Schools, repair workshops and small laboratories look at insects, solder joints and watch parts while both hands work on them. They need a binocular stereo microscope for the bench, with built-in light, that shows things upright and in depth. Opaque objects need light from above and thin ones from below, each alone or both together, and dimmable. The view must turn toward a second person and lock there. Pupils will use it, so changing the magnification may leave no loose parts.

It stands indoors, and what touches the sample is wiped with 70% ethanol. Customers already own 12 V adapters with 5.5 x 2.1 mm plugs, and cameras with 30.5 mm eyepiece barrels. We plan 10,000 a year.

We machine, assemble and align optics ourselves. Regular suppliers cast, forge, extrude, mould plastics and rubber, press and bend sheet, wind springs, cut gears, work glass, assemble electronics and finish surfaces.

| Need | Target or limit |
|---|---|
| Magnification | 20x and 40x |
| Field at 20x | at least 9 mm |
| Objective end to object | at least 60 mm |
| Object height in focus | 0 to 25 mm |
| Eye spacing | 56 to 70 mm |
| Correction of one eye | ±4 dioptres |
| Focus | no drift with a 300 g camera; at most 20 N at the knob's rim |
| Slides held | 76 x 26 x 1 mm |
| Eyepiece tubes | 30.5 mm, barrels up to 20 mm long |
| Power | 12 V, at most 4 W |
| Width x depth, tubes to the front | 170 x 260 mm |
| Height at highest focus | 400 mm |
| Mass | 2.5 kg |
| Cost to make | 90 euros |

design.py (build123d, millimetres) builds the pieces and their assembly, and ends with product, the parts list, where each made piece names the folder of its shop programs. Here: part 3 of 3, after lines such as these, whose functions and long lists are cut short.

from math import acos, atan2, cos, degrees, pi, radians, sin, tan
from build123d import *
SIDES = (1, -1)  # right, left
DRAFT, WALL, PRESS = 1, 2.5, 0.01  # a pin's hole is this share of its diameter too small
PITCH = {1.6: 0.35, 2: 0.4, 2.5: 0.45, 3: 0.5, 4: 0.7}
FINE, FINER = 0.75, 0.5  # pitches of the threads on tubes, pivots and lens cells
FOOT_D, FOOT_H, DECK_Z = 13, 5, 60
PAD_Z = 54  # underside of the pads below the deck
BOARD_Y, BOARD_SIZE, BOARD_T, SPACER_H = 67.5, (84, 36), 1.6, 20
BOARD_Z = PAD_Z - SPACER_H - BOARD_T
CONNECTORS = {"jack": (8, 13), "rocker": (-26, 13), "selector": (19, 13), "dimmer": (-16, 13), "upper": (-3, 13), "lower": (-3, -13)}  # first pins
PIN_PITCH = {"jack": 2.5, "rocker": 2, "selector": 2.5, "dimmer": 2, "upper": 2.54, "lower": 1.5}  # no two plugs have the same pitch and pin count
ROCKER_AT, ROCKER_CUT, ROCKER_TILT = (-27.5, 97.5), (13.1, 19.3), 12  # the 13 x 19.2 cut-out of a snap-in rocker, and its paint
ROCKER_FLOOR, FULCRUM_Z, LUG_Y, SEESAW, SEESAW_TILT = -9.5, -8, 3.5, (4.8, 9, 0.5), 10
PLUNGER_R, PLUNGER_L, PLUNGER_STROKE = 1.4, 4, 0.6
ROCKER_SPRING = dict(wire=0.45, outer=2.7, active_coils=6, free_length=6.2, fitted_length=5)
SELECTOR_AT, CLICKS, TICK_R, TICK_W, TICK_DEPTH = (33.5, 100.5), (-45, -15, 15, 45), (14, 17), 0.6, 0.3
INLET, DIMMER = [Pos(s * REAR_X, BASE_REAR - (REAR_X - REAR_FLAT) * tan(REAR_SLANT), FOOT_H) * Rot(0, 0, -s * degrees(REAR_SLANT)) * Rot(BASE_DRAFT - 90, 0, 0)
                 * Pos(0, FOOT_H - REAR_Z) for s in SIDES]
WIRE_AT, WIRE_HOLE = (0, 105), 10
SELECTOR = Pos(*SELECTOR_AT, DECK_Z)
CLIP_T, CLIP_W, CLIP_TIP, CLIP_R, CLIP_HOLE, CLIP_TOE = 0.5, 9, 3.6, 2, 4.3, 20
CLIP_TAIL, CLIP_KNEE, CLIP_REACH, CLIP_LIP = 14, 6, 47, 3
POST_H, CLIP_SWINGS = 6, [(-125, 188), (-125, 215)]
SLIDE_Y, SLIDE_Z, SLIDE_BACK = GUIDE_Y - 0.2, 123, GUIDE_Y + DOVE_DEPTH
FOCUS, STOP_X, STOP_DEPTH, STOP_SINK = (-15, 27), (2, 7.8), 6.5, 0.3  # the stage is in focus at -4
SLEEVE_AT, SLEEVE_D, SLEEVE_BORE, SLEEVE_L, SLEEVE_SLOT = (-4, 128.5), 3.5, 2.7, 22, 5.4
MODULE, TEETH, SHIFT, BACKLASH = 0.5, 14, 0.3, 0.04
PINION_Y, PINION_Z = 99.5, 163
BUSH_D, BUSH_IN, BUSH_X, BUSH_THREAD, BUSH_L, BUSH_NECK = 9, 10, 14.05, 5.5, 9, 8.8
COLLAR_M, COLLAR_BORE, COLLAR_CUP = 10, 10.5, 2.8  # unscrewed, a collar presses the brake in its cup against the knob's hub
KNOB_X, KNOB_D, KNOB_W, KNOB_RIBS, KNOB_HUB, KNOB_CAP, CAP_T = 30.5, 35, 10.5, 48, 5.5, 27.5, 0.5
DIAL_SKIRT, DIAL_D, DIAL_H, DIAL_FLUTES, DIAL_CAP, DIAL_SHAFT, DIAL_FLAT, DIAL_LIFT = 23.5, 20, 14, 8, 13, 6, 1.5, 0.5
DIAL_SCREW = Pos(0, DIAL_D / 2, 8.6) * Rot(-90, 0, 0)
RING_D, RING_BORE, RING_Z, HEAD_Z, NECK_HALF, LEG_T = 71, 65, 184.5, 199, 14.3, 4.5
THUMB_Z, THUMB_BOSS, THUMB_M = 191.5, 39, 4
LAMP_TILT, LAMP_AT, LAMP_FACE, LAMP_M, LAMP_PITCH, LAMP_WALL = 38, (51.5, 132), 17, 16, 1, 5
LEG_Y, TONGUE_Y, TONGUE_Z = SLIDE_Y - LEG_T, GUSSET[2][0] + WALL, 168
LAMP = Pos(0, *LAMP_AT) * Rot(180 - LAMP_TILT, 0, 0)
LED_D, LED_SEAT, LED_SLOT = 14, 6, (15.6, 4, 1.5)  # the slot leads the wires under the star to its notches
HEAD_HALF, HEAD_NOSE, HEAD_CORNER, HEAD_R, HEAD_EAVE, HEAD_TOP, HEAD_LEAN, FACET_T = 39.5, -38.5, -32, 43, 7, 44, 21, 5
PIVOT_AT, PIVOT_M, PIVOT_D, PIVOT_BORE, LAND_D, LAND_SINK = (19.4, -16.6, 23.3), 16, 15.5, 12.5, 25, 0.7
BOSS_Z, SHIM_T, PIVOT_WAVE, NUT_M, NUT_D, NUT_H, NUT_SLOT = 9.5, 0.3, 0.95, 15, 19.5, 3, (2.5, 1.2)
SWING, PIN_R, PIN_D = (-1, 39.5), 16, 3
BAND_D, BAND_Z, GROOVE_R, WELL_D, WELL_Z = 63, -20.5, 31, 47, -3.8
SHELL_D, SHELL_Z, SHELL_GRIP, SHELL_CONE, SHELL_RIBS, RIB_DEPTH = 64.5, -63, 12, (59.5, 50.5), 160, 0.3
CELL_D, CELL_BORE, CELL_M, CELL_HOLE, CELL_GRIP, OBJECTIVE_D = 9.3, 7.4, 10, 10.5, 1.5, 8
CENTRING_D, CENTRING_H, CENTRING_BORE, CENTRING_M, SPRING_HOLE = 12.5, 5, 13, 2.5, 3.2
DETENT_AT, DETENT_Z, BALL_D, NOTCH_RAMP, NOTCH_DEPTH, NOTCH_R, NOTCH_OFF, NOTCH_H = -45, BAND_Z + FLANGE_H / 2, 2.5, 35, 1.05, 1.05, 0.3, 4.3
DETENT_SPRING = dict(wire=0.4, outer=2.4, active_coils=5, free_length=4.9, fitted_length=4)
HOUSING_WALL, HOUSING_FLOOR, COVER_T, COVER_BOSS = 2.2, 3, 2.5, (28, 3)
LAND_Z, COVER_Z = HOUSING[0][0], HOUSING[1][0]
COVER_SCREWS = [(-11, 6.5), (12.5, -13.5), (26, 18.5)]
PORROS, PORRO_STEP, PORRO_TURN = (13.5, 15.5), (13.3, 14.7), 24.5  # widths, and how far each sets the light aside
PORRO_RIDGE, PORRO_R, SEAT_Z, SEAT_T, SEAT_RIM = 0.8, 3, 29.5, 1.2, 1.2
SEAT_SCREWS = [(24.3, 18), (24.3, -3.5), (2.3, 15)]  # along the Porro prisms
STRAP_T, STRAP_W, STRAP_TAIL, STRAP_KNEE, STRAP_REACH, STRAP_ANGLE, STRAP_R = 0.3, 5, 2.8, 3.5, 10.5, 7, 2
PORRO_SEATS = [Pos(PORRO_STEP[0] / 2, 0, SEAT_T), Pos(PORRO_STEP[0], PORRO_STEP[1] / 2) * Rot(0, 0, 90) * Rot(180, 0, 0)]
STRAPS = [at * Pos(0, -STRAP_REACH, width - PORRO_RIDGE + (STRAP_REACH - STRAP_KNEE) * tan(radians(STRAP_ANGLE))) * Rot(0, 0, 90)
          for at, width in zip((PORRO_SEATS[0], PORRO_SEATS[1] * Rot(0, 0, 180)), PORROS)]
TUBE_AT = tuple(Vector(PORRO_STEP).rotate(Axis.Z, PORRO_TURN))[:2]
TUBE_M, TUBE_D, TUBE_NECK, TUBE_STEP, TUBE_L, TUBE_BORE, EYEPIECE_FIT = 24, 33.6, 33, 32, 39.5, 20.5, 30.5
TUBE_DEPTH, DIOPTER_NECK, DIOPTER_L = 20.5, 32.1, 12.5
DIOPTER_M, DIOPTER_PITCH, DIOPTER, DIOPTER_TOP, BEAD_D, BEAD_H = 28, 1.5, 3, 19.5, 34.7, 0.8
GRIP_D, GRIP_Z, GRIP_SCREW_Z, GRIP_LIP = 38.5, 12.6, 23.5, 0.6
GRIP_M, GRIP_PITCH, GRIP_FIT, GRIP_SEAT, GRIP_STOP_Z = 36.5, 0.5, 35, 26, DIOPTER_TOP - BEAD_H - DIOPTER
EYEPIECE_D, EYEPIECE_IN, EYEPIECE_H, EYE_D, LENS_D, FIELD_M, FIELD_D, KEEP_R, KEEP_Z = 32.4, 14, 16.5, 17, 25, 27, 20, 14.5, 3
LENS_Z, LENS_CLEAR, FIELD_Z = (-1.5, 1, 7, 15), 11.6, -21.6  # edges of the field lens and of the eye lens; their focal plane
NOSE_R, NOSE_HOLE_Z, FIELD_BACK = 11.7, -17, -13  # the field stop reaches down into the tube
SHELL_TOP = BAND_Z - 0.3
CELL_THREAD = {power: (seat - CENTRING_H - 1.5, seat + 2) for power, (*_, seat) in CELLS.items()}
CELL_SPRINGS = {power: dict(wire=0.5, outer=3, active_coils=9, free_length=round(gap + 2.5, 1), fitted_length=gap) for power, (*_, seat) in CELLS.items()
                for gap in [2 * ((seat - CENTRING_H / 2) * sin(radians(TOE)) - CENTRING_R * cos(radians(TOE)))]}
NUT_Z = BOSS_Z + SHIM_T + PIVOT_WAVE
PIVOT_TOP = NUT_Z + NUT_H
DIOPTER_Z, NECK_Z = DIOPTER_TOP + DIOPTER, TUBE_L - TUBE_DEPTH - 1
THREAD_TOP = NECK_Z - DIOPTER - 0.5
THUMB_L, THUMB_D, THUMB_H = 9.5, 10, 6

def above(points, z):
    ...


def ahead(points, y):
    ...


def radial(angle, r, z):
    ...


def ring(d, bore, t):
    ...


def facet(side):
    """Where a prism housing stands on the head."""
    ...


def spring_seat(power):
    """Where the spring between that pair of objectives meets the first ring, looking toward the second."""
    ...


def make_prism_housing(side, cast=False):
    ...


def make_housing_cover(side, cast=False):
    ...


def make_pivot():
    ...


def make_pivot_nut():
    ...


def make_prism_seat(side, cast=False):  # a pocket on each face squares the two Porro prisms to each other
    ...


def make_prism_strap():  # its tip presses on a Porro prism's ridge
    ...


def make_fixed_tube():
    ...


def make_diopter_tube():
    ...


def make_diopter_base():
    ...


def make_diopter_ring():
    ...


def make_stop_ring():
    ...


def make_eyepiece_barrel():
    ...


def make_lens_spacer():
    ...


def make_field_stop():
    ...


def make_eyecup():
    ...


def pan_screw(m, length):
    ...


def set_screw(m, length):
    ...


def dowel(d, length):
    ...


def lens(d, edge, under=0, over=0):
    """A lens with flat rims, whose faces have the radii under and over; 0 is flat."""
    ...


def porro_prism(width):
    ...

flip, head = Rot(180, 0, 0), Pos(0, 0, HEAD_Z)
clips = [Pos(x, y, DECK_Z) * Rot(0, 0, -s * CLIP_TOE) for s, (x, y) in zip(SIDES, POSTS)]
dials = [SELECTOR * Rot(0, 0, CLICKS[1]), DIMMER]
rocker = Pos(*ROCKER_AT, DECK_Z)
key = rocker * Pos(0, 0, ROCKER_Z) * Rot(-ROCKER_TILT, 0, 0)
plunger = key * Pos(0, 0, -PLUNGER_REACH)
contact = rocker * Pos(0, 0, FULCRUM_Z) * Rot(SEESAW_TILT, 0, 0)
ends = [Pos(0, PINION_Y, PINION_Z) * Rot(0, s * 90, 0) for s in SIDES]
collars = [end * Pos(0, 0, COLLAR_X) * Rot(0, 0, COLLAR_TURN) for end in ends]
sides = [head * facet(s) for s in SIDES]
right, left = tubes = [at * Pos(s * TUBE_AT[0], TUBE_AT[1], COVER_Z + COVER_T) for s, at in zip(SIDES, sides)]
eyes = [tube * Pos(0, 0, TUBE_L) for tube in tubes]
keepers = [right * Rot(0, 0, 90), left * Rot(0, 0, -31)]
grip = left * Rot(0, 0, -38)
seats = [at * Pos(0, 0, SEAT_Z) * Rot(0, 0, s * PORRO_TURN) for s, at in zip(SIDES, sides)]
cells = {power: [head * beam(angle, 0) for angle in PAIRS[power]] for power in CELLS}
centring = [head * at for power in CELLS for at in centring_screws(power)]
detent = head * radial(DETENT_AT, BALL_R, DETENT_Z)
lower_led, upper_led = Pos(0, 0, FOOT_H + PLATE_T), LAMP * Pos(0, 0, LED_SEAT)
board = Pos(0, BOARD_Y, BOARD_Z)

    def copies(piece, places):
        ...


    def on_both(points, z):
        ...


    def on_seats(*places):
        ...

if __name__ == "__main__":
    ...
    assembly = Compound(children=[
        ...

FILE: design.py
        *copies(dowel(PIN_D, 8), on_both([(0, PIN_R)], -6)),  # Swing stop pin
        *copies(make_pivot(), sides),  # Pivot
        *copies(ring(NUT_D, PIVOT_D + 0.2, SHIM_T), on_both([(0, 0)], BOSS_Z)),  # Pivot shim
        *copies(ring(NUT_D, PIVOT_D + 0.2, PIVOT_WAVE), on_both([(0, 0)], BOSS_Z + SHIM_T)),  # Pivot wave spring
        *copies(make_pivot_nut(), on_both([(0, 0)], NUT_Z)),  # Pivot nut
        sides[0] * make_prism_housing(1),  # Right prism housing-1
        sides[1] * make_prism_housing(-1),  # Left prism housing-1
        seats[0] * make_prism_seat(1),  # Right prism seat-1
        seats[1] * make_prism_seat(-1),  # Left prism seat-1
        *copies(pan_screw(2.5, 8), on_seats(*above(SEAT_SCREWS, SEAT_T + SEAT_RIM))),  # Seat screw
        *copies(porro_prism(PORROS[0]), on_seats(PORRO_SEATS[0])),  # Small Porro prism
        *copies(porro_prism(PORROS[1]), on_seats(PORRO_SEATS[1])),  # Large Porro prism
        *copies(make_prism_strap(), on_seats(*STRAPS)),  # Prism strap
        *copies(pan_screw(2, 5), [at * Pos(0, 0, STRAP_T) for at in on_seats(*STRAPS)]),  # Strap screw
        sides[0] * Pos(0, 0, COVER_Z) * make_housing_cover(1),  # Right cover-1
        sides[1] * Pos(0, 0, COVER_Z) * make_housing_cover(-1),  # Left cover-1
        *copies(pan_screw(2.5, 6), on_both(COVER_SCREWS, COVER_Z + COVER_T)),  # Cover screw
        keepers[0] * make_fixed_tube(),  # Fixed tube-1
        left * make_diopter_base(),  # Diopter base-1
        keepers[1] * make_diopter_tube(),  # Diopter tube-1
        grip * make_diopter_ring(),  # Diopter ring-1
        grip * radial(0, GRIP_FIT / 2 + 2, GRIP_SCREW_Z) * pan_screw(1.6, 2),  # Ring screw-1
        grip * Pos(0, 0, GRIP_Z) * flip * make_stop_ring(),  # Stop ring-1
        *copies(set_screw(2, 2), [at * radial(0, KEEP_R + 2, TUBE_L - KEEP_Z) for at in keepers]),  # Eyepiece screw
        *copies(make_eyepiece_barrel(), eyes),  # Eyepiece barrel
        *copies(lens(LENS_D, LENS_Z[3] - LENS_Z[2], under=28), [at * Pos(0, 0, LENS_Z[2]) for at in eyes]),  # Eye lens
        *copies(make_lens_spacer(), [at * Pos(0, 0, LENS_Z[1]) for at in eyes]),  # Lens spacer
        *copies(lens(LENS_D, LENS_Z[1] - LENS_Z[0], over=31), [at * Pos(0, 0, LENS_Z[0]) for at in eyes]),  # Field lens
        *copies(make_field_stop(), eyes),  # Field stop
        *copies(make_eyecup(), [eyes[0], eyes[1] * Rot(0, 0, 180)]),  # Eyecup
    ])

    WHITE, BLACK = "#f4f4f2 paint", "#2c3234 anodised"
    CAST, BAR, BRASS, SHEET, SPRING = "aluminium A380", "aluminium 6061-T6", "brass C360", "galvanised steel DX51D", "stainless steel 304"
    made = {
        "Base": (CAST, WHITE), "Bottom plate": (SHEET, "zinc steel"), "Stage plate": ("soda-lime glass", "#8fa3a6 frosted"),
        "Stage clip": ("stainless spring steel 301", "stainless steel"), "Clip spring": (SPRING, "stainless steel"),
        "Control knob": ("ABS", "black plastic"), "Control cap": ("aluminium 5052-H32", "aluminium"), "Driver board": ("FR4", "green plastic"),
        "Arm": (CAST, WHITE), "Pinion shaft": ("stainless steel 420", "stainless steel"), "Shaft bush": (BRASS, "brass"), "Tension collar": (BRASS, "chrome"),
        "Focus knob": ("ABS", "black plastic"), "Knob hub": (BRASS, "brass"),
        "Focus cap": ("aluminium 5052-H32", "aluminium"), "Slide": (BRASS, "brass"), "Gib": ("phosphor bronze", "bronze"), "Rack": (BRASS, "brass"),
        "Holder": (CAST, WHITE), "Thumbscrew": (BRASS, "chrome"), "Lamp housing": (CAST, WHITE), "Lamp barrel": (BAR, BLACK),
        "Head body": (CAST, WHITE), "Head floor": ("steel DC01", "blackened steel"), "Head mount": (BAR, BLACK), "Retainer": ("brass C260", "brass"),
        "Detent spring": ("spring steel", "steel"), "Lens carrier": (BAR, BLACK), "Index ring": ("bearing steel 100Cr6", "blackened steel"), "Centring ring": (BRASS, "brass"),
        "Long cell spring": (SPRING, "stainless steel"), "Short cell spring": (SPRING, "stainless steel"),
        "Long cell": (BRASS, "black paint"), "Short cell": (BRASS, "black paint"), "Turret shell": (CAST, "#2c3234 paint"), "Pivot": (BRASS, "brass"), "Pivot nut": (BRASS, "black paint"),
        "Right prism housing": (CAST, WHITE), "Left prism housing": (CAST, WHITE),
        "Right prism seat": ("zinc", "black paint"), "Left prism seat": ("zinc", "black paint"), "Prism strap": ("stainless spring steel 301", "stainless steel"),
        "Right cover": (CAST, WHITE), "Left cover": (CAST, WHITE), "Fixed tube": (BAR, BLACK), "Diopter base": (BRASS, "black paint"),
        "Diopter tube": (BAR, BLACK), "Diopter ring": (BAR, BLACK), "Stop ring": (BRASS, "chrome"), "Eyepiece barrel": (BAR, BLACK), "Lens spacer": (BAR, BLACK),
        "Field stop": (BAR, BLACK), "Eyecup": ("rubber EPDM", "black rubber")}
    standard = {
        "Plate screw": "ISO7045 M3x8", "Foot": "FOOT 13x5", "Power jack": "JACK 5.5x2.1", "Jack nut": "ISO4035 M8x1", "Board screw": "ISO7045 M4x8",
        "Arm screw": "ISO4762 M4x14", "Thrust washer": "ISO7089 M5", "Control screw": "ISO4026 M3x8",
        "Knob screw": "ISO7045 M2.5x6", "Rack screw": "ISO7045 M2x6", "Slide screw": "ISO7045 M3x8", "Stop screw": "ISO7045 M3x10",
        "Lamp screw": "ISO7045 M3x8", "Head screw": "ISO7045 M3x30", "Head pin": "ISO2338 3x8", "Turret stop pin": "ISO2338 2.5x8",
        "Detent ball": "BALL 2.5", "Detent screw": "ISO4026 M3x2.5", "Centring screw": "ISO4026 M2.5x5", "Shell screw": "ISO10642 M3x20",
        "Swing stop pin": "ISO2338 3x8", "Seat screw": "ISO7045 M2.5x8", "Cover screw": "ISO7045 M2.5x6", "Ring screw": "ISO7045 M1.6x2",
        "Eyepiece screw": "ISO4026 M2x2", "Collar screw": "ISO4026 M2x2", "Gib screw": "ISO4026 M2x4", "Bush screw": "ISO4026 M3x10",
        "Friction washer": "NYLON M5", "Strap screw": "ISO7045 M2x5"}

    def xyz(place):
        return [round(v, 3) for v in place.position]

    def way(place, along=(0, 0, 1)):
        return [round(v, 6) for v in (place * Pos(*along)).position - place.position]

    def thread(male, d, pitch, start, end, place=Pos()):
        return {"male": male, "d": d, "pitch": pitch, "from": xyz(place * Pos(0, 0, start)), "to": xyz(place * Pos(0, 0, end))}

    def unit(name, material, finish, grams, *threads):
        return {"bought": name, "material": material, "finish": finish, "grams": grams, **({"threads": threads} if threads else {})}

    def optic(name, grams):
        return unit(name, "glass", "clear", grams)

    pieces = {name: {"folder": name.lower().replace(" ", "_"), "material": material, "finish": finish} for name, (material, finish) in made.items()}
    pieces |= {name: {"bought": size} for name, size in standard.items()}
    seesaw = "rocker switch 21 x 15, 250 V 6 A, 4 N, with compression spring 6.1 N/mm, wire {wire}, {active_coils} active coils, free length {free_length}".format(**ROCKER_SPRING)
    rotary, pot = "rotary switch 2 poles 4 positions, 30 V 0.3 A", "potentiometer 1k linear 0.2 W"
    bush = thread(True, 7, FINE, 4, -WALL)
    pieces |= {
        "Clip post": unit("socket shoulder screw 4 x 6, M3", "stainless steel 304", "stainless steel", 2, thread(True, 3, 0.5, -POST_H, -POST_H - 5)),
        "Rocker switch": unit(seesaw, "PA6", "black plastic", 3), "Rocker": unit(seesaw, "PA6", "black plastic", 1),
        "Rocker plunger": unit(seesaw, "PA6", "white plastic", 0.04), "Contact blade": unit(seesaw, "brass", "silver", 0.2),
        "Rocker spring": unit(seesaw, "spring steel", "steel", 0.07),
        "Selector switch": unit(rotary, "PA6", "grey plastic", 8, bush), "Selector shaft": unit(rotary, "zinc", "zinc", 3),
        "Dimmer": unit(pot, "zinc", "zinc", 6, bush), "Dimmer shaft": unit(pot, "zinc", "zinc", 3),
        "Panel nut": unit("panel nut M7x0.75", "steel", "zinc steel", 1, thread(False, 7, FINE, 0, 2)),
        "Deck screw": unit("countersunk cross-recess screw ISO 7046 M4 x 12", "stainless steel 304", "stainless steel", 1.3, thread(True, 4, 0.7, -2, -12)),
        "Board spacer": unit("hexagon spacer M4 x 20", "brass", "brass", 5, thread(False, 4, 0.7, 0, SPACER_H)),
        "LED": unit("white LED lamp 9 V 1 W on a 14 mm aluminium star", "aluminium", "white plastic", 1),
        "Disc spring": unit("two disc springs DIN 2093 B 10 in series, 10 x 5.2 x 0.4, free height 1.4, 105 N at 1.2", "spring steel", "blackened steel", 0.4),
        "Pivot wave spring": unit("nested wave spring 15.7 x 19.5, three turns of 0.3, four waves, free height 1.2, 185 N at 0.95", "spring steel", "blackened steel", 0.7),
        "Pivot shim": unit("bronze shim washer 15.7 x 19.5 x 0.3", "phosphor bronze", "bronze", 0.3),
        "Wire bush": unit("flanged nylon bush 10 x 7 x 8", "PA6", "white plastic", 0.4), "Wire sleeve": unit("flanged nylon bush 3.5 x 2.7 x 23", "PA6", "white plastic", 0.1),
        "Condenser lens": unit("LED condenser lens 20 mm, 60 degrees", "acrylic", "clear", 2),
        "Lamp lens": optic("plano-convex lens 18 mm, f 25", 2), "Deflecting prism": optic("half-penta prism 45 degrees, 12 mm", 4),
        "Small Porro prism": optic("Porro prism 13.5 mm", 6), "Large Porro prism": optic("Porro prism 15.5 mm", 9),
        "Objective 4x": optic("achromat lens 8 mm, f 40", 0.5),
        "Rear lens 4x": optic("plano-concave lens 8 mm, f -60", 0.3), "Objective 2x": optic("achromat lens 8 mm, f 62", 0.5),
        "Eye lens": optic("achromat lens 25 mm, f 40", 14), "Field lens": optic("plano-convex lens 25 mm, f 60", 4)}
    for name in ("Stage clip", "Prism strap"):
        pieces[name]["flexible"] = True
    for name in ("Head body", "Pivot", "Right prism housing", "Left prism housing", "Right cover", "Left cover"):  # against stray light
        pieces[name]["inside"] = "black paint"
    pieces["Foot"]["finish"] = "black rubber"
    for name in ("Cover screw", "Ring screw"):
        pieces[name]["finish"] = "stainless steel"
    for name, threads in {
            "Shaft bush": [thread(True, COLLAR_M, FINE, 0, BUSH_THREAD)], "Tension collar": [thread(False, COLLAR_M, FINE, 0, BUSH_L)],
            **{name: [thread(True, CELL_M, FINER, *CELL_THREAD[power])] for name, power in (("Long cell", 4), ("Short cell", 2))},
            "Centring ring": [thread(False, CELL_M, FINER, 0, -CENTRING_H)], "Pivot nut": [thread(False, NUT_M, FINER, 0, NUT_H)],
            "Holder": [thread(False, THUMB_M, 0.7, RING_BORE / 2, THUMB_BOSS, radial(180, 0, THUMB_Z))], "Thumbscrew": [thread(True, THUMB_M, 0.7, -1.4, -THUMB_L)],
            "Lamp housing": [thread(False, LAMP_M, LAMP_PITCH, 0, -LAMP_WALL, LAMP)], "Lamp barrel": [thread(True, LAMP_M, LAMP_PITCH, -2, -LAMP_WALL - 1)],
            "Head body": [thread(False, PIVOT_M, FINER, -LAND_SINK, -FACET_T, facet(s)) for s in SIDES],
            "Pivot": [thread(True, PIVOT_M, FINER, -LAND_SINK - 2 * FINER, -FACET_T), thread(True, NUT_M, FINER, NUT_Z + FINER, PIVOT_TOP)],
            **{name: [thread(False, TUBE_M, FINE, COVER_T, -COVER_BOSS[1], Pos(s * TUBE_AT[0], TUBE_AT[1]))] for s, name in zip(SIDES, ("Right cover", "Left cover"))},
            "Fixed tube": [thread(True, TUBE_M, FINE, -1.5, -5.5)], "Diopter tube": [thread(True, DIOPTER_M, DIOPTER_PITCH, NECK_Z - 2 * DIOPTER_PITCH, NECK_Z - DIOPTER_L)],
            "Diopter base": [thread(True, TUBE_M, FINE, -1.5, -5.5), thread(False, DIOPTER_M, DIOPTER_PITCH, THREAD_TOP, 6)],
            "Diopter ring": [thread(False, GRIP_M, GRIP_PITCH, GRIP_Z, GRIP_Z + 3.5)], "Stop ring": [thread(True, GRIP_M, GRIP_PITCH, -1, GRIP_Z - GRIP_STOP_Z)],
            "Eyepiece barrel": [thread(False, FIELD_M, FINE, -EYEPIECE_IN, -7)], "Field stop": [thread(True, FIELD_M, FINE, FIELD_BACK, -8)]}.items():
        pieces[name]["threads"] = threads

    def each(name, *numbers):
        return [f"{name}-{n}" for n in numbers]

    def first(*names):
        return [f"{name}-1" for name in names]

    def pair(*names):
        return [copy for name in names for copy in each(name, 1, 2)]

    def share(name, n, count):
        """The nth set of so many copies."""
        return each(name, *range(count * (n - 1) + 1, count * n + 1))

    def eyepiece(n):
        return [f"{name}-{n}" for name in ("Eyepiece barrel", "Eye lens", "Lens spacer", "Field lens", "Field stop", "Eyecup", "Eyepiece screw")]

    def housing(n, side):
        return [*first(f"{side} prism housing", f"{side} cover", f"{side} prism seat"), f"Small Porro prism-{n}", f"Large Porro prism-{n}",
                *share("Seat screw", n, 3), *share("Cover screw", n, 3), *share("Prism strap", n, 2), *share("Strap screw", n, 2)]

    bodies = {
        "stand": first("Base", "Arm"), "plate": first("Stage plate"), "right clip": ["Stage clip-1"], "left clip": ["Stage clip-2"], "rocker": first("Rocker", "Rocker spring"),
        "plunger": first("Rocker plunger"), "contact": first("Contact blade"),
        "selector": first("Selector shaft", "Control knob", "Control cap", "Control screw"),
        "dimmer": ["Dimmer shaft-1", "Control knob-2", "Control cap-2", "Control screw-2"],
        "knobs": [*first("Pinion shaft"), *pair("Focus knob", "Knob hub", "Knob screw", "Focus cap")],
        "carriage": [*first("Slide", "Rack", "Holder", "Stop screw", "Wire sleeve", "Lamp housing", "Lamp barrel", "Lamp lens"), *each("Rack screw", 1, 2, 3), *pair("Lamp screw"),
                     *each("Slide screw", 1, 2, 3, 4), "LED-2"],
        "thumbscrew": first("Thumbscrew"),
        "head": [*first("Head body", "Head floor", "Head mount", "Retainer", "Turret stop pin", "Detent spring", "Detent screw"),
                 *each("Head screw", 1, 2, 3, 4), *pair("Head pin", "Deflecting prism", "Swing stop pin", "Pivot", "Pivot shim", "Pivot wave spring", "Pivot nut")],
        "ball": first("Detent ball"),
        "turret": [*first("Lens carrier", "Index ring", "Turret shell", "Long cell spring", "Short cell spring"), *share("Centring ring", 1, 4), *share("Centring screw", 1, 8),
                   *share("Shell screw", 1, 4), *pair("Long cell", "Short cell", "Objective 4x", "Rear lens 4x", "Objective 2x")],
        "right housing": [*housing(1, "Right"), "Fixed tube-1", *eyepiece(1)], "left housing": [*housing(2, "Left"), "Diopter base-1"],
        "diopter": [*first("Diopter tube", "Diopter ring", "Ring screw", "Stop ring"), *eyepiece(2)]}

    joins = [
             *[[foot, "Bottom plate-1", "glue"] for foot in each("Foot", 1, 2, 3, 4)], ["Rocker switch-1", "Base-1", "snap"],
             ["Wire bush-1", "Base-1", "glue"], ["Wire sleeve-1", "Slide-1", "press"], ["Condenser lens-1", "LED-1", "glue"], ["LED-1", "Bottom plate-1", "glue"],
             ["LED-2", "Lamp barrel-1", "glue"], ["Lamp lens-1", "Lamp barrel-1", "glue"], ["Turret stop pin-1", "Head mount-1", "press"],
             *[[f"{a}-{n}", f"{b}-{n}", how] for n in (1, 2) for a, b, how in (
                 ("Control cap", "Control knob", "glue"), ("Focus cap", "Focus knob", "glue"), ("Objective 4x", "Long cell", "glue"),
                 ("Rear lens 4x", "Long cell", "glue"), ("Objective 2x", "Short cell", "glue"), ("Pivot nut", "Pivot", "glue"))],
             *[[f"{size} Porro prism-{n}", f"{side} prism seat-1", "glue"] for n, side in ((1, "Right"), (2, "Left")) for size in ("Small", "Large")],
             *[[*mates, "glue"] for mates in zip(pair("Long cell", "Short cell"), share("Centring ring", 1, 4))],
             *[[f"Knob hub-{n}", mate, "press"] for n in (1, 2) for mate in ("Pinion shaft-1", f"Focus knob-{n}")],
             *[[f"Eyecup-{n}", f"Eyepiece barrel-{n}", "press"] for n in (1, 2)],  # the rubber is stretched on, and a hand can turn it or pull it off
             *[[f"{name}-{n}", f"{mate}-1", how] for n in (1, 2) for name, mate, how in (
                 ("Deflecting prism", "Head mount", "glue"), ("Head pin", "Head mount", "press"), ("Swing stop pin", "Head body", "press"), ("Pivot", "Head body", "glue"),
                 ("Shaft bush", "Arm", "press"))], ["Index ring-1", "Lens carrier-1", "press"],
             *[[screw, f"{mate}-1", "glue"] for name, count, mate in (("Gib screw", 4, "Arm"), ("Centring screw", 8, "Lens carrier")) for screw in share(name, 1, count)],
             *[[*first(*names), "glue"] for names in (("Diopter base", "Left cover"), ("Fixed tube", "Right cover"), ("Lamp barrel", "Lamp housing"), ("Stop ring", "Diopter ring"),
                                                      ("Detent screw", "Head mount"))]]

    def joint(name, kind, on, moves, place, span, **more):
        return {"name": name, "type": kind, "on": on, "moves": moves, "at": xyz(place), "axis": way(place), **({"range": span} if span else {}), **more}

    LEAD = pi * MODULE * TEETH / 360
    KNOB_TURN = [travel / LEAD for travel in FOCUS]
    DIOPTER_TURN = 360 * DIOPTER / DIOPTER_PITCH
    joints = [
        joint("power", "hinge", "stand", "rocker", key * Rot(0, 90, 0), [0, 2 * ROCKER_TILT], holds_by=first("Rocker plunger", "Contact blade")),
        joint("plunger", "slide", "rocker", "plunger", plunger, [0, PLUNGER_STROKE]),
        joint("contact", "hinge", "stand", "contact", contact * Rot(0, -90, 0), [0, 2 * SEESAW_TILT]),
        joint("lamps", "hinge", "stand", "selector", SELECTOR, [CLICKS[0] - CLICKS[1], CLICKS[3] - CLICKS[1]], holds_by=first("Selector switch", "Selector shaft")),
        joint("brightness", "hinge", "stand", "dimmer", DIMMER, [-135, 135], holds_by=first("Dimmer", "Dimmer shaft")),
        joint("right clip", "hinge", "stand", "right clip", clips[0], CLIP_SWINGS[0], holds_by=["Clip spring-1", "Stage clip-1"]),
        joint("left clip", "hinge", "stand", "left clip", clips[1] * flip, CLIP_SWINGS[1], holds_by=["Clip spring-2", "Stage clip-2"]),
        joint("plate", "slide", "stand", "plate", Pos(0, 0, DECK_Z), [0, 10], comes_out=True, after={"right clip": 40, "left clip": 40}),
        joint("focus knob", "hinge", "stand", "knobs", ends[1], KNOB_TURN, holds_by=first("Friction washer", "Knob hub")),
        joint("focus", "slide", "stand", "carriage", Pos(0, SLIDE_BACK, PINION_Z), list(FOCUS)),
        joint("head clamp", "screw", "carriage", "thumbscrew", radial(180, THUMB_BOSS, THUMB_Z), [0, 12 * 360], pitch=PITCH[THUMB_M], comes_out=True),
        # With the thumbscrew backed off three turns the head also lifts out of its ring
        joint("swivel", "hinge", "carriage", "head", head, None, after={"head clamp": 180}, holds_by=first("Thumbscrew", "Head mount")),
        joint("turret", "hinge", "head", "turret", head * flip * Pos(0, 0, -BAND_Z), [0, 90], holds_by=first("Detent ball", "Index ring")),
        joint("detent", "slide", "head", "ball", detent, [0, 0.6]),
        joint("right spacing", "hinge", "head", "right housing", sides[0], list(SWING), holds_by=first("Pivot shim", "Right prism housing")),
        joint("left spacing", "hinge", "head", "left housing", sides[1] * flip, list(SWING), holds_by=["Pivot shim-2", "Left prism housing-1"]),
        joint("diopter", "screw", "left housing", "diopter", left, [-DIOPTER_TURN, DIOPTER_TURN], pitch=DIOPTER_PITCH)]
    stops = [*[{"joint": "focus", "at": at, "between": first("Stop screw", "Arm")} for at in FOCUS],
             *[{"joint": f"{side.lower()} spacing", "at": at, "between": [f"Swing stop pin-{n}", f"{side} prism housing-1"]} for n, side in ((1, "Right"), (2, "Left")) for at in SWING],
             *[{"joint": "contact", "at": at, "between": first("Contact blade", "Rocker switch")} for at in (0, 2 * SEESAW_TILT)],
             *[{"joint": "turret", "at": at, "between": first("Turret stop pin", "Index ring")} for at in (0, 90)],
             {"joint": "diopter", "at": -DIOPTER_TURN, "between": first("Diopter tube", "Diopter base")},
             {"joint": "diopter", "at": DIOPTER_TURN, "between": first("Stop ring", "Diopter base")}]

    def put(names, place, travel=30, along=(0, 0, 1)):
        return {"put": [names] if isinstance(names, str) else names, "from": way(place, along), "travel": travel}

    def group(name, start, *steps):
        return {"group": name, "steps": [{"put": [start]}, *steps]}

    top, under, front, back, inward = Pos(), flip, Rot(90, 0, 0), Rot(-90, 0, 0), (0, 0, -1)
    order = [
        {"put": ["Base-1"]}, put("Wire bush-1", top), put("Arm-1", top), put(each("Arm screw", 1, 2, 3, 4), under, 70),
        put(first("Rocker switch", "Rocker", "Rocker plunger", "Rocker spring", "Contact blade"), top),
        put(first("Selector switch", "Selector shaft"), under, 80), put("Panel nut-1", top),
        {"put": first("Dimmer", "Dimmer shaft"), "path": [way(DIMMER, (0, 0, -18)), [0, 0, -45]]}, put("Panel nut-2", DIMMER), put("Power jack-1", INLET),
        {"put": ["Jack nut-1"], "path": [way(INLET, (0, 0, -12)), [0, 0, -45]]},
        *[put(f"{name}-{n}", at) for n, at in zip((1, 2), dials) for name in ("Control knob", "Control cap")],
        *[put(f"Control screw-{n}", at * DIAL_SCREW, 10) for n, at in zip((1, 2), dials)],
        put(pair("Deck screw"), top), put(pair("Board spacer"), under, 60),
        group("carriage", "Slide-1", put("Rack-1", front, along=inward), put(each("Rack screw", 1, 2, 3), front), put("Holder-1", front), put(each("Slide screw", 1, 2, 3, 4), front, 130)),
        put("@carriage", top, 70), put("Gib-1", top, 60), put(share("Gib screw", 1, 4), ends[1], 10), put("Stop screw-1", front, 60), put("Wire sleeve-1", front, 60),
        put("Shaft bush-2", ends[1]), put("Pinion shaft-1", ends[0], 60), put("Shaft bush-1", ends[0], 45), put(pair("Bush screw"), top),
        *[put(f"{name}-{n}", end) for n, end in zip((1, 2), ends) for name in ("Tension collar", "Disc spring", "Thrust washer", "Friction washer")],
        *[step for n, end in zip((1, 2), ends) for step in (group(f"knob {n}", f"Focus knob-{n}", put(f"Knob hub-{n}", end, along=inward)),
                                                            *[put(name, end) for name in (f"@knob {n}", f"Knob screw-{n}", f"Focus cap-{n}")])],
        *[put(f"Collar screw-{n}", at * radial(0, 0, 0), 10) for n, at in zip((1, 2), collars)],
        group("lamp", "Lamp housing-1", put("Lamp barrel-1", LAMP), put("LED-2", LAMP), put("Lamp lens-1", LAMP)), put("@lamp", front, 120), put(pair("Lamp screw"), front, 100),
        put("Driver board-1", under, 40), put(pair("Board screw"), under, 40),
        group("bottom", "Bottom plate-1", put("LED-1", top), put("Condenser lens-1", top), put(each("Foot", 1, 2, 3, 4), under)), put("@bottom", under), put(each("Plate screw", 1, 2, 3, 4), under),
        *[group(f"long cell {n}", f"Long cell-{n}", put(f"Objective 4x-{n}", at, along=inward), put(f"Rear lens 4x-{n}", at)) for n, at in zip((1, 2), cells[4])],
        *[group(f"short cell {n}", f"Short cell-{n}", put(f"Objective 2x-{n}", at, along=inward)) for n, at in zip((1, 2), cells[2])],
        group("carrier", "Lens carrier-1", put("Index ring-1", top), *[step for k, (kind, power) in enumerate((("Long", 4), ("Short", 2))) for step in (
            put(f"Centring ring-{2 * k + 1}", cells[power][0], 25, inward), put(f"{kind} cell spring-1", spring_seat(power), 35), put(f"Centring ring-{2 * k + 2}", cells[power][1], 25, inward))],
              *[put(f"Centring screw-{n}", at, 12) for n, at in enumerate(centring, 1)],
              *[put(f"@{kind} cell {n}", at, 50, inward) for kind, power in (("long", 4), ("short", 2)) for n, at in zip((1, 2), cells[power])]),
        *[group(f"prisms {n}", f"{side} prism seat-1", *[put(name, at, along=along) for size, k, along in (("Small", 2 * n - 1, (0, 0, 1)), ("Large", 2 * n, inward))
                                                         for name in (f"{size} Porro prism-{n}", f"Prism strap-{k}", f"Strap screw-{k}")]) for n, side, at in zip((1, 2), ("Right", "Left"), sides)],
        group("diopter", "Diopter base-1", put("Diopter tube-1", left), put("Diopter ring-1", left, 40), put("Ring screw-1", grip * radial(0, 0, 0), 10),
              put("Stop ring-1", left, along=inward)),
        group("body", "Head body-1", *[step for n, side, at in zip((1, 2), ("Right", "Left"), sides) for step in (
            put(f"Swing stop pin-{n}", at), put(f"Pivot-{n}", at), put(f"{side} prism housing-1", at), *[put(f"Pivot {name}-{n}", at, 60) for name in ("shim", "wave spring", "nut")],
            put(f"@prisms {n}", at, 50), put(share("Seat screw", n, 3), at, 40), put(f"{side} cover-1", at), put(share("Cover screw", n, 3), at))],
              put("Fixed tube-1", right), put("@diopter", left), put("Head floor-1", under)),
        group("head", "Head mount-1", put("Turret stop pin-1", under), put(pair("Head pin"), top), put(pair("Deflecting prism"), top),
              put("@carrier", under), *[put(name, detent, 15) for name in first("Detent ball", "Detent spring", "Detent screw")], put("Retainer-1", under, 50),
              put("@body", top, 40), put(each("Head screw", 1, 2, 3, 4), under, 75), put("Turret shell-1", under, 50), put(share("Shell screw", 1, 4), under)),
        put("@head", top, 75), put("Thumbscrew-1", Rot(0, -90, 0)),
        *[step for n, at, keeper in zip((1, 2), eyes, keepers) for step in (
            group(f"eyepiece {n}", f"Eyepiece barrel-{n}", *[put(f"{name}-{n}", at, 40, inward) for name in ("Eye lens", "Lens spacer", "Field lens", "Field stop")]),
            put(f"@eyepiece {n}", at), put(f"Eyepiece screw-{n}", keeper * radial(0, 0, 0), 10), put(f"Eyecup-{n}", at))],
        put("Stage plate-1", top, 10), put(pair("Clip spring"), top, 10), put(pair("Stage clip"), top, 10), put(pair("Clip post"), top, 20)]

    def wire(plug, pin, *route):
        """A lead from a pin of one of the board's plugs, through places that it passes along their z."""
        x, y = CONNECTORS[plug]
        start = board * Pos(x + PIN_PITCH[plug] * pin, y, BOARD_T)
        return {"d": 1, "finish": "black rubber" if pin else "red rubber",
                "through": [[body, xyz(at), way(at)] for body, at in [step if type(step) is tuple else ("stand", step) for step in (start, *route)]]}

    cables = [
        *[wire("jack", k, INLET * at) for k, at in enumerate((Pos(0, 0, -13), Pos(3, 0, -13)))],
        *[wire("rocker", k, rocker * Pos(0, y, -16) * back) for k, y in enumerate((-LUG_Y, LUG_Y))],
        *[wire("selector", k, SELECTOR * Pos(4 * k - 4, -5, -17.5) * back) for k in range(3)],
        *[wire("dimmer", k, DIMMER * Pos(4 * k - 4, -5, -15.5)) for k in range(3)],
        *[wire("lower", k, Pos(2 * s, BOARD_Y - BOARD_SIZE[1] / 2 - 8, BOARD_Z) * flip, *[lower_led * Pos(5.5 * s, y, 2.1) * front for y in (15, 0)]) for k, s in enumerate(SIDES)],
        *[wire("upper", k, Pos(WIRE_AT[0] + d, WIRE_AT[1], PAD_Z), Pos(d + 3, 102, 100), Pos(d, 115, 92) * flip, Pos(d - 3, 102, 86), Pos(d - 3, 110, 100),  # a loop of slack
               *[("carriage", at) for at in (*[place for y in (LEG_Y + SLEEVE_L + 1, LEG_Y - 2) for place in ahead([(SLEEVE_AT[0] + d, SLEEVE_AT[1])], y)],
                                             *[upper_led * Pos(0, s * y, z) for y, z in ((1, -LED_SEAT - LAMP_WALL - 3), (1, -3))],
                                             upper_led * Pos(0, 4.5 * s, -0.8) * Rot(-90 * s, 0, 0), upper_led * Pos(0, LED_D / 2 * s, 0.8), upper_led * Pos(0, 5 * s, 2.1) * Rot(90 * s, 0, 0))])
          for k, s in enumerate(SIDES) for d in [0.55 * s]]]

    def act(name, moves, start, end, grip, place, by, *curve):
        return {"act": name, "joint": moves, "from": start, "to": end, "grip": grip, "at": xyz(place), "hold": "Base-1", "by": by, "curve": curve, "source": "worked"}

    LIFT = 3  # from about 1.6 N at its tip the whole clip rocks on its spring, and the blade bends no further
    limbs = [{"name": f"{side} blade", "of": f"Stage clip-{n}", "box": [[-CLIP_W, -CLIP_REACH - 2 * CLIP_LIP, -1], [CLIP_W, -CLIP_KNEE, POST_H + 1]],
              "at": xyz(at * Pos(0, -CLIP_KNEE, POST_H - CLIP_T / 2)), "axis": way(at, (-1, 0, 0)), "range": [0, LIFT]} for n, side, at in zip((1, 2), ("right", "left"), clips)]
    acts = [
        act("switch on", "power", 0, 2 * ROCKER_TILT, "Rocker-1", key * Pos(0, -7, 3.95), ["Rocker spring-1", first("Rocker plunger", "Contact blade")],
            [0, 4], [14, 2.4], [15, -0.8], [24, -1.8]),
        act("select the lamps", "lamps", 0, 60, "Control knob-1", SELECTOR * Pos(DIAL_D / 2, 0, 9), ["bought detent"], [0, 10], [8, 60], [22, -20], [30, 10], [38, 60], [52, -20], [60, 10]),
        act("dim the light", "brightness", -135, 135, "Control knob-2", DIMMER * Pos(DIAL_D / 2, 0, 9), ["bought wiper", "grease"], [-135, 12], [0, 10], [135, 10]),
        act("swing a clip aside", "right clip", 0, 40, "Stage clip-1", clips[0] * Pos(0, CLIP_TAIL - 2, POST_H), ["Clip spring-1", ["Stage clip-1", "Clip post-1"]], [0, 2.5], [5, 2.2], [40, 2.2]),
        act("lift a clip over the slide", "right blade", 0, LIFT, "Stage clip-1", clips[0] * Pos(0, -CLIP_REACH - 2, 1), ["Stage clip-1"], [0, 0.9], [1.8, 1.6], [LIFT, 1.7]),
        {"act": "push a slide under the clips", "mate": "slide", "from": 0, "to": 25, "hold": "Base-1", "by": pair("Stage clip"),
         "curve": [[0, 0], [2, 2.6], [4, 1.7], [25, 1.7]], "source": "worked"},
        act("set the eye spacing", "right spacing", 0, SWING[1], "Fixed tube-1", right * Pos(TUBE_D / 2, 0, 15), ["Pivot wave spring-1", first("Pivot shim", "Right prism housing"), "grease"],
            [0, 17], [3, 14], [SWING[1], 14]),
        act("focus", "focus knob", KNOB_TURN[0], KNOB_TURN[1], "Focus knob-1", ends[0] * Pos(KNOB_D / 2, 0, KNOB_X + KNOB_W / 2),
            [first("Friction washer", "Knob hub"), *pair("Disc spring"), "grease"], [KNOB_TURN[0], 210], [0, 190], [KNOB_TURN[1], 190]),
        act("set the diopter", "diopter", 0, 360, "Diopter ring-1", left * Pos(GRIP_D / 2, 0, 20), [["Diopter tube-1", "Diopter base-1"], "grease"], [0, 70], [10, 50], [360, 50]),
        act("change the magnification", "turret", 0, 90, "Turret shell-1", head * Pos(SHELL_D / 2, 0, SHELL_TOP - SHELL_GRIP / 2),
            ["Detent spring-1", ["Detent ball-1", "Index ring-1"], "grease"], [0, 170], [2, 250], [4, 60], [86, 60], [88, -60], [90, 0]),
        act("loosen the head clamp", "head clamp", 0, 180, "Thumbscrew-1", Pos(-GROOVE_R - THUMB_L - THUMB_H / 2, 0, THUMB_Z + THUMB_D / 2),
            [["Thumbscrew-1", "Head mount-1"], "preload from tightening by hand"], [0, 150], [20, 5], [180, 5]),
        # With the clamp loose, only the head's weight presses its floor on the holder's ring
        act("swivel the head", "swivel", 0, 45, "Head body-1", head * Pos(HEAD_HALF, -20, 4), [first("Head floor", "Holder")], [0, 1.8], [3, 1.4], [45, 1.4])]

    product = {
        "name": "Stereo microscope", "yearly": 10000, "pieces": pieces, "bodies": bodies, "joins": joins, "joints": joints, "stops": stops,
        "couples": [{"follows": "focus", "drive": "focus knob", "ratio": LEAD, "between": first("Rack", "Pinion shaft")}],
        "followers": [{"joint": "detent", "between": first("Detent ball", "Index ring"), "toward": -1},
                      {"joint": "plunger", "between": first("Rocker plunger", "Contact blade"), "toward": -1},
                      {"joint": "contact", "between": first("Contact blade", "Rocker plunger"), "toward": 1}],  # the plunger throws it either way
        "springs": [{"copy": "Detent spring-1", "from": ["ball", xyz(detent * Pos(0, 0, BALL_D / 2))], "to": ["head", xyz(detent * Pos(0, 0, BALL_D / 2 + DETENT_SPRING["fitted_length"]))]},
                    {"copy": "Rocker spring-1", "from": ["plunger", xyz(plunger * Pos(0, 0, PLUNGER_L))],
                     "to": ["rocker", xyz(plunger * Pos(0, 0, PLUNGER_L + ROCKER_SPRING["fitted_length"]))]},
                    *[{"copy": f"{kind} cell spring-1", "from": ["turret", xyz(at)], "to": ["turret", xyz(at * Pos(0, 0, CELL_SPRINGS[power]["fitted_length"]))]}
                      for kind, power in (("Long", 4), ("Short", 2)) for at in [head * spring_seat(power)]]],
        "limbs": limbs, "cables": cables, "order": order,
        "spec": {"volts": 12, "watts": 3, "size": [149, 233, 329], "grams": 2000, "wetted": first("Stage plate", "Stage clip"), "meets": ["water", "ethanol"], "range_c": [5, 40],
                 "mates": [],  # stage seat and head ring have the maker's own sizes
                 "work": [{"drive": "focus knob", "by": "finger", "out": "focus", "travel": FOCUS[1] - FOCUS[0], "newtons": 10}], "acts": acts},
        "show": [{"move": {"power": 2 * ROCKER_TILT, "lamps": 60}, "seconds": 0.6}, {"light": True, "seconds": 0.6}, {"move": {"right spacing": 25, "left spacing": 25}, "seconds": 1},
                 {"move": {"focus knob": 380}, "seconds": 1.2}, {"move": {"focus knob": -65}, "seconds": 1.4}, {"move": {"diopter": 240}, "seconds": 0.7}, {"move": {"turret": 90}, "seconds": 1}]}
